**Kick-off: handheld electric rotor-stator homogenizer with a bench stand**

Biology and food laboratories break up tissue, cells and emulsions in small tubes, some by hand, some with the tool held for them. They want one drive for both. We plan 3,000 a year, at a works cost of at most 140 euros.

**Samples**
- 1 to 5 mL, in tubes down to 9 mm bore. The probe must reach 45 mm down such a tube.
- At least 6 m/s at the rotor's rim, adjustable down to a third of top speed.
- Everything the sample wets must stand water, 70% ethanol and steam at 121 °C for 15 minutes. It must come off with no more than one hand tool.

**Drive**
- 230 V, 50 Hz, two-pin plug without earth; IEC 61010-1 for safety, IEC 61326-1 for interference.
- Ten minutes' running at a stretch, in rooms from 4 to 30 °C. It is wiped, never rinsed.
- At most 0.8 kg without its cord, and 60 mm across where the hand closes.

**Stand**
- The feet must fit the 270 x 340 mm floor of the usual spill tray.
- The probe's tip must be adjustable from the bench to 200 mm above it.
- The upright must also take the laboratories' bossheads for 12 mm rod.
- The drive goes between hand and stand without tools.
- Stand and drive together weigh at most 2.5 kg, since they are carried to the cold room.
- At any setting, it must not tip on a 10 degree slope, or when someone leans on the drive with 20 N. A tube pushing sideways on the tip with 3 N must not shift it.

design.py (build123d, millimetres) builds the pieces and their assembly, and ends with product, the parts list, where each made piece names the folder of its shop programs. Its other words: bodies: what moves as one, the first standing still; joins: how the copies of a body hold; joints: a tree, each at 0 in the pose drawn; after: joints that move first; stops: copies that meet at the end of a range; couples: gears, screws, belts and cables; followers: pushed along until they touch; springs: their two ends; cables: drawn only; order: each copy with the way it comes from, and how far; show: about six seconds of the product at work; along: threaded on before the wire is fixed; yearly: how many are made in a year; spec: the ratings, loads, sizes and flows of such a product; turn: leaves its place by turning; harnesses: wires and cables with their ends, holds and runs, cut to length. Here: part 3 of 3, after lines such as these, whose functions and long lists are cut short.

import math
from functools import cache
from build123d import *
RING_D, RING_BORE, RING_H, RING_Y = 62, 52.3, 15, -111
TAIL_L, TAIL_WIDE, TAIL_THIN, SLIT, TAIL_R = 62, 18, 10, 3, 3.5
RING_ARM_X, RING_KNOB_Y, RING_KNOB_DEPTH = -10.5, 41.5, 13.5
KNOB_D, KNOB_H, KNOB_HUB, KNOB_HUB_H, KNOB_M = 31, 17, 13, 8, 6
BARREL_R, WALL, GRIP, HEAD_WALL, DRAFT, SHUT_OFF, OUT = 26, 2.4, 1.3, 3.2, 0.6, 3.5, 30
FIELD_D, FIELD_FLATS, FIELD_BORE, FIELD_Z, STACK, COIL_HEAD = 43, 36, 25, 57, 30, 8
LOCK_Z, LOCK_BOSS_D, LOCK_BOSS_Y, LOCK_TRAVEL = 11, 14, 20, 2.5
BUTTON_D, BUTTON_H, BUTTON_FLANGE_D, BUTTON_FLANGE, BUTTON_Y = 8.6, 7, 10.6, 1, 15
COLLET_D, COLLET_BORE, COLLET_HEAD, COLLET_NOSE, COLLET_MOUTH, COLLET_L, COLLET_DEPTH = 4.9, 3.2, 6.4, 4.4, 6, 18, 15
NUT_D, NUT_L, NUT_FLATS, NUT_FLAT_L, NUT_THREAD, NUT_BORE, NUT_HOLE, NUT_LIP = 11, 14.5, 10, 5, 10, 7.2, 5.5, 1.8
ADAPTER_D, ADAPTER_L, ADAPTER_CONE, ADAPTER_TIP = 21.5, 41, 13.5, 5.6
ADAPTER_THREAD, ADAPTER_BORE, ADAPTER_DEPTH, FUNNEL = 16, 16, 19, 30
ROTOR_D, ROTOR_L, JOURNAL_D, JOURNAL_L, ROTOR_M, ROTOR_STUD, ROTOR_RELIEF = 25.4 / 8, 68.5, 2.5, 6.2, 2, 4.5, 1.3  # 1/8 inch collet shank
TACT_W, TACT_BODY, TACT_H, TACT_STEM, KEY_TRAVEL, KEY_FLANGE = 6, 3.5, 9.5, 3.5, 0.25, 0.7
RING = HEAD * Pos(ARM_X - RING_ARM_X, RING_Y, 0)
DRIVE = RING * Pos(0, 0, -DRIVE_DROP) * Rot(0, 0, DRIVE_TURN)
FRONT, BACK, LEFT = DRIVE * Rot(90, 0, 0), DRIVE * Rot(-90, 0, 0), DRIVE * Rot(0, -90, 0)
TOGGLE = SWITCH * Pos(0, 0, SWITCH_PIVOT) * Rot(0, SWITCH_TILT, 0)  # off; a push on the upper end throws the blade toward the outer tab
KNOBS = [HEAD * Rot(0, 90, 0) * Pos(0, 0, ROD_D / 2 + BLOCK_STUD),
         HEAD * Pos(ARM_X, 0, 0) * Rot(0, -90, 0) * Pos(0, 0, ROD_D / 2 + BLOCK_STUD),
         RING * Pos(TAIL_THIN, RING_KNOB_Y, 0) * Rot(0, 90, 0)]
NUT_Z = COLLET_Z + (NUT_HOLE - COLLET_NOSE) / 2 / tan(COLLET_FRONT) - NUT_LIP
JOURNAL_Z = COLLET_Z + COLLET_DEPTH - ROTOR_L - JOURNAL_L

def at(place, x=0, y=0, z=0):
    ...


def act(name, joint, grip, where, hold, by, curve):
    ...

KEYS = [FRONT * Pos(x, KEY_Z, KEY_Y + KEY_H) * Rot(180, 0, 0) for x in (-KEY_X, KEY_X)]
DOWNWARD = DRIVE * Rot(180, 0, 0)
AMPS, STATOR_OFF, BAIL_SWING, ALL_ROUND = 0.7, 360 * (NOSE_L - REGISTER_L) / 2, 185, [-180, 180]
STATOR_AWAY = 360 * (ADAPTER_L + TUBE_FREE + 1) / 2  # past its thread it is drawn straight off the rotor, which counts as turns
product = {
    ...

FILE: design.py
    "spec": {
        "volts": 230, "watts": 160, "rpm": 35000, "ip": 20, "grams": 2030, "size": [240, 300, 440],
        "mates": [["Post-1", "rod 12"]],
        "wetted": ["Stator tube-1", "Adapter-1", "Rotor shaft-1", "Rotor tip-1", "Bearing sleeve-1", "Upper bush-1"], "meets": ["water", "ethanol", "autoclave"], "range_c": [4, 121],
        "loads": [{"joint": "spin", "newton_metres": 0.035}],
        "acts": [
            act("loosen a block knob", "height knob", "Block knob-1", at(KNOBS[0], 0, 0, KNOB_H - 4), "Cross block-1", [["Block knob stud-1", "Post-1"]], [[0, 800], [20, 20], [360, 10]]),
            # held by the ring's tail, the head hangs balanced and neither rod cocks in the block
            act("raise the head", "lift.slide", "Ring-1", at(RING, RING_ARM_X, TAIL_L - 24, RING_H / 2), "Cross plate-1", [["Cross block-1", "Post-1"]], [[-90, 11], [0, 10]]),
            act("set the reach", "arm.slide", "Ring-1", at(RING, RING_ARM_X, TAIL_L - 8, RING_H / 2), "Cross block-1", [["Arm-1", "Cross block-1"]], [[0, 3], [15, 2.5]]),
            act("loosen the ring's knob", "ring knob", "Ring knob-1", at(KNOBS[2], 0, 0, KNOB_H - 4), "Ring-1", [["Ring knob-1", "Ring-1"]], [[0, 800], [60, 20], [360, 10]]),
            act("lift the drive out", "drive.slide", "Right shell-1", at(DRIVE, BARREL_R, 0, FIELD_Z + STACK), "Ring-1", [["Right shell-1", "Ring-1"]], [[0, 7], [32, 6.5]]),
            act("switch on", "rocker", "Power rocker-1", at(TOGGLE, -4.5, 0, 1.9), "Right shell-1", ["Rocker spring-1", ["Rocker plunger-1", "Contact blade-1"], ["Power rocker-1", "Contact blade-1"]],
                [[0, 3.1], [6, 1.5], [12, 0], [17, -1.1], [21.5, -2], [22, 1]]),
            act("key press", "plus", "Plus key-1", at(KEYS[0]), "Right shell-1", ["bought key's dome"], [[0, 0], [0.15, 3.2], [0.2, 2], [KEY_TRAVEL, 4]]),
            act("unscrew the stator", "stator", "Adapter-1", at(DOWNWARD, ADAPTER_D / 2, 0, ADAPTER_THREAD), "Right shell-1", [["Adapter-1", "Nose bush-1"]], [[0, 500], [20, 20], [STATOR_OFF, 10], [STATOR_AWAY, 1]]),
            act("press the lock", "lock", "Lock button-1", at(FRONT, 0, LOCK_Z, BUTTON_Y + BUTTON_H), "Right shell-1", ["Lock spring-1"], [[0, 4.3], [LOCK_TRAVEL, 7.4]]),
            act("loosen the nut", "nut", "Collet nut-1", at(DRIVE, NUT_FLATS / 2, 0, NUT_Z + NUT_FLAT_L / 2), "Right shell-1", [["Collet nut-1", "Collet-1"]], [[0, 400], [30, 10], [360, 5]]),
            act("pull the rotor", "rotor", "Rotor shaft-1", at(DRIVE, ROTOR_D / 2, 0, JOURNAL_Z + ROTOR_L / 2), "Right shell-1", [["Collet-1", "Rotor shaft-1"]], [[0, 1], [COLLET_DEPTH, 0.5]]),
        ]},
}
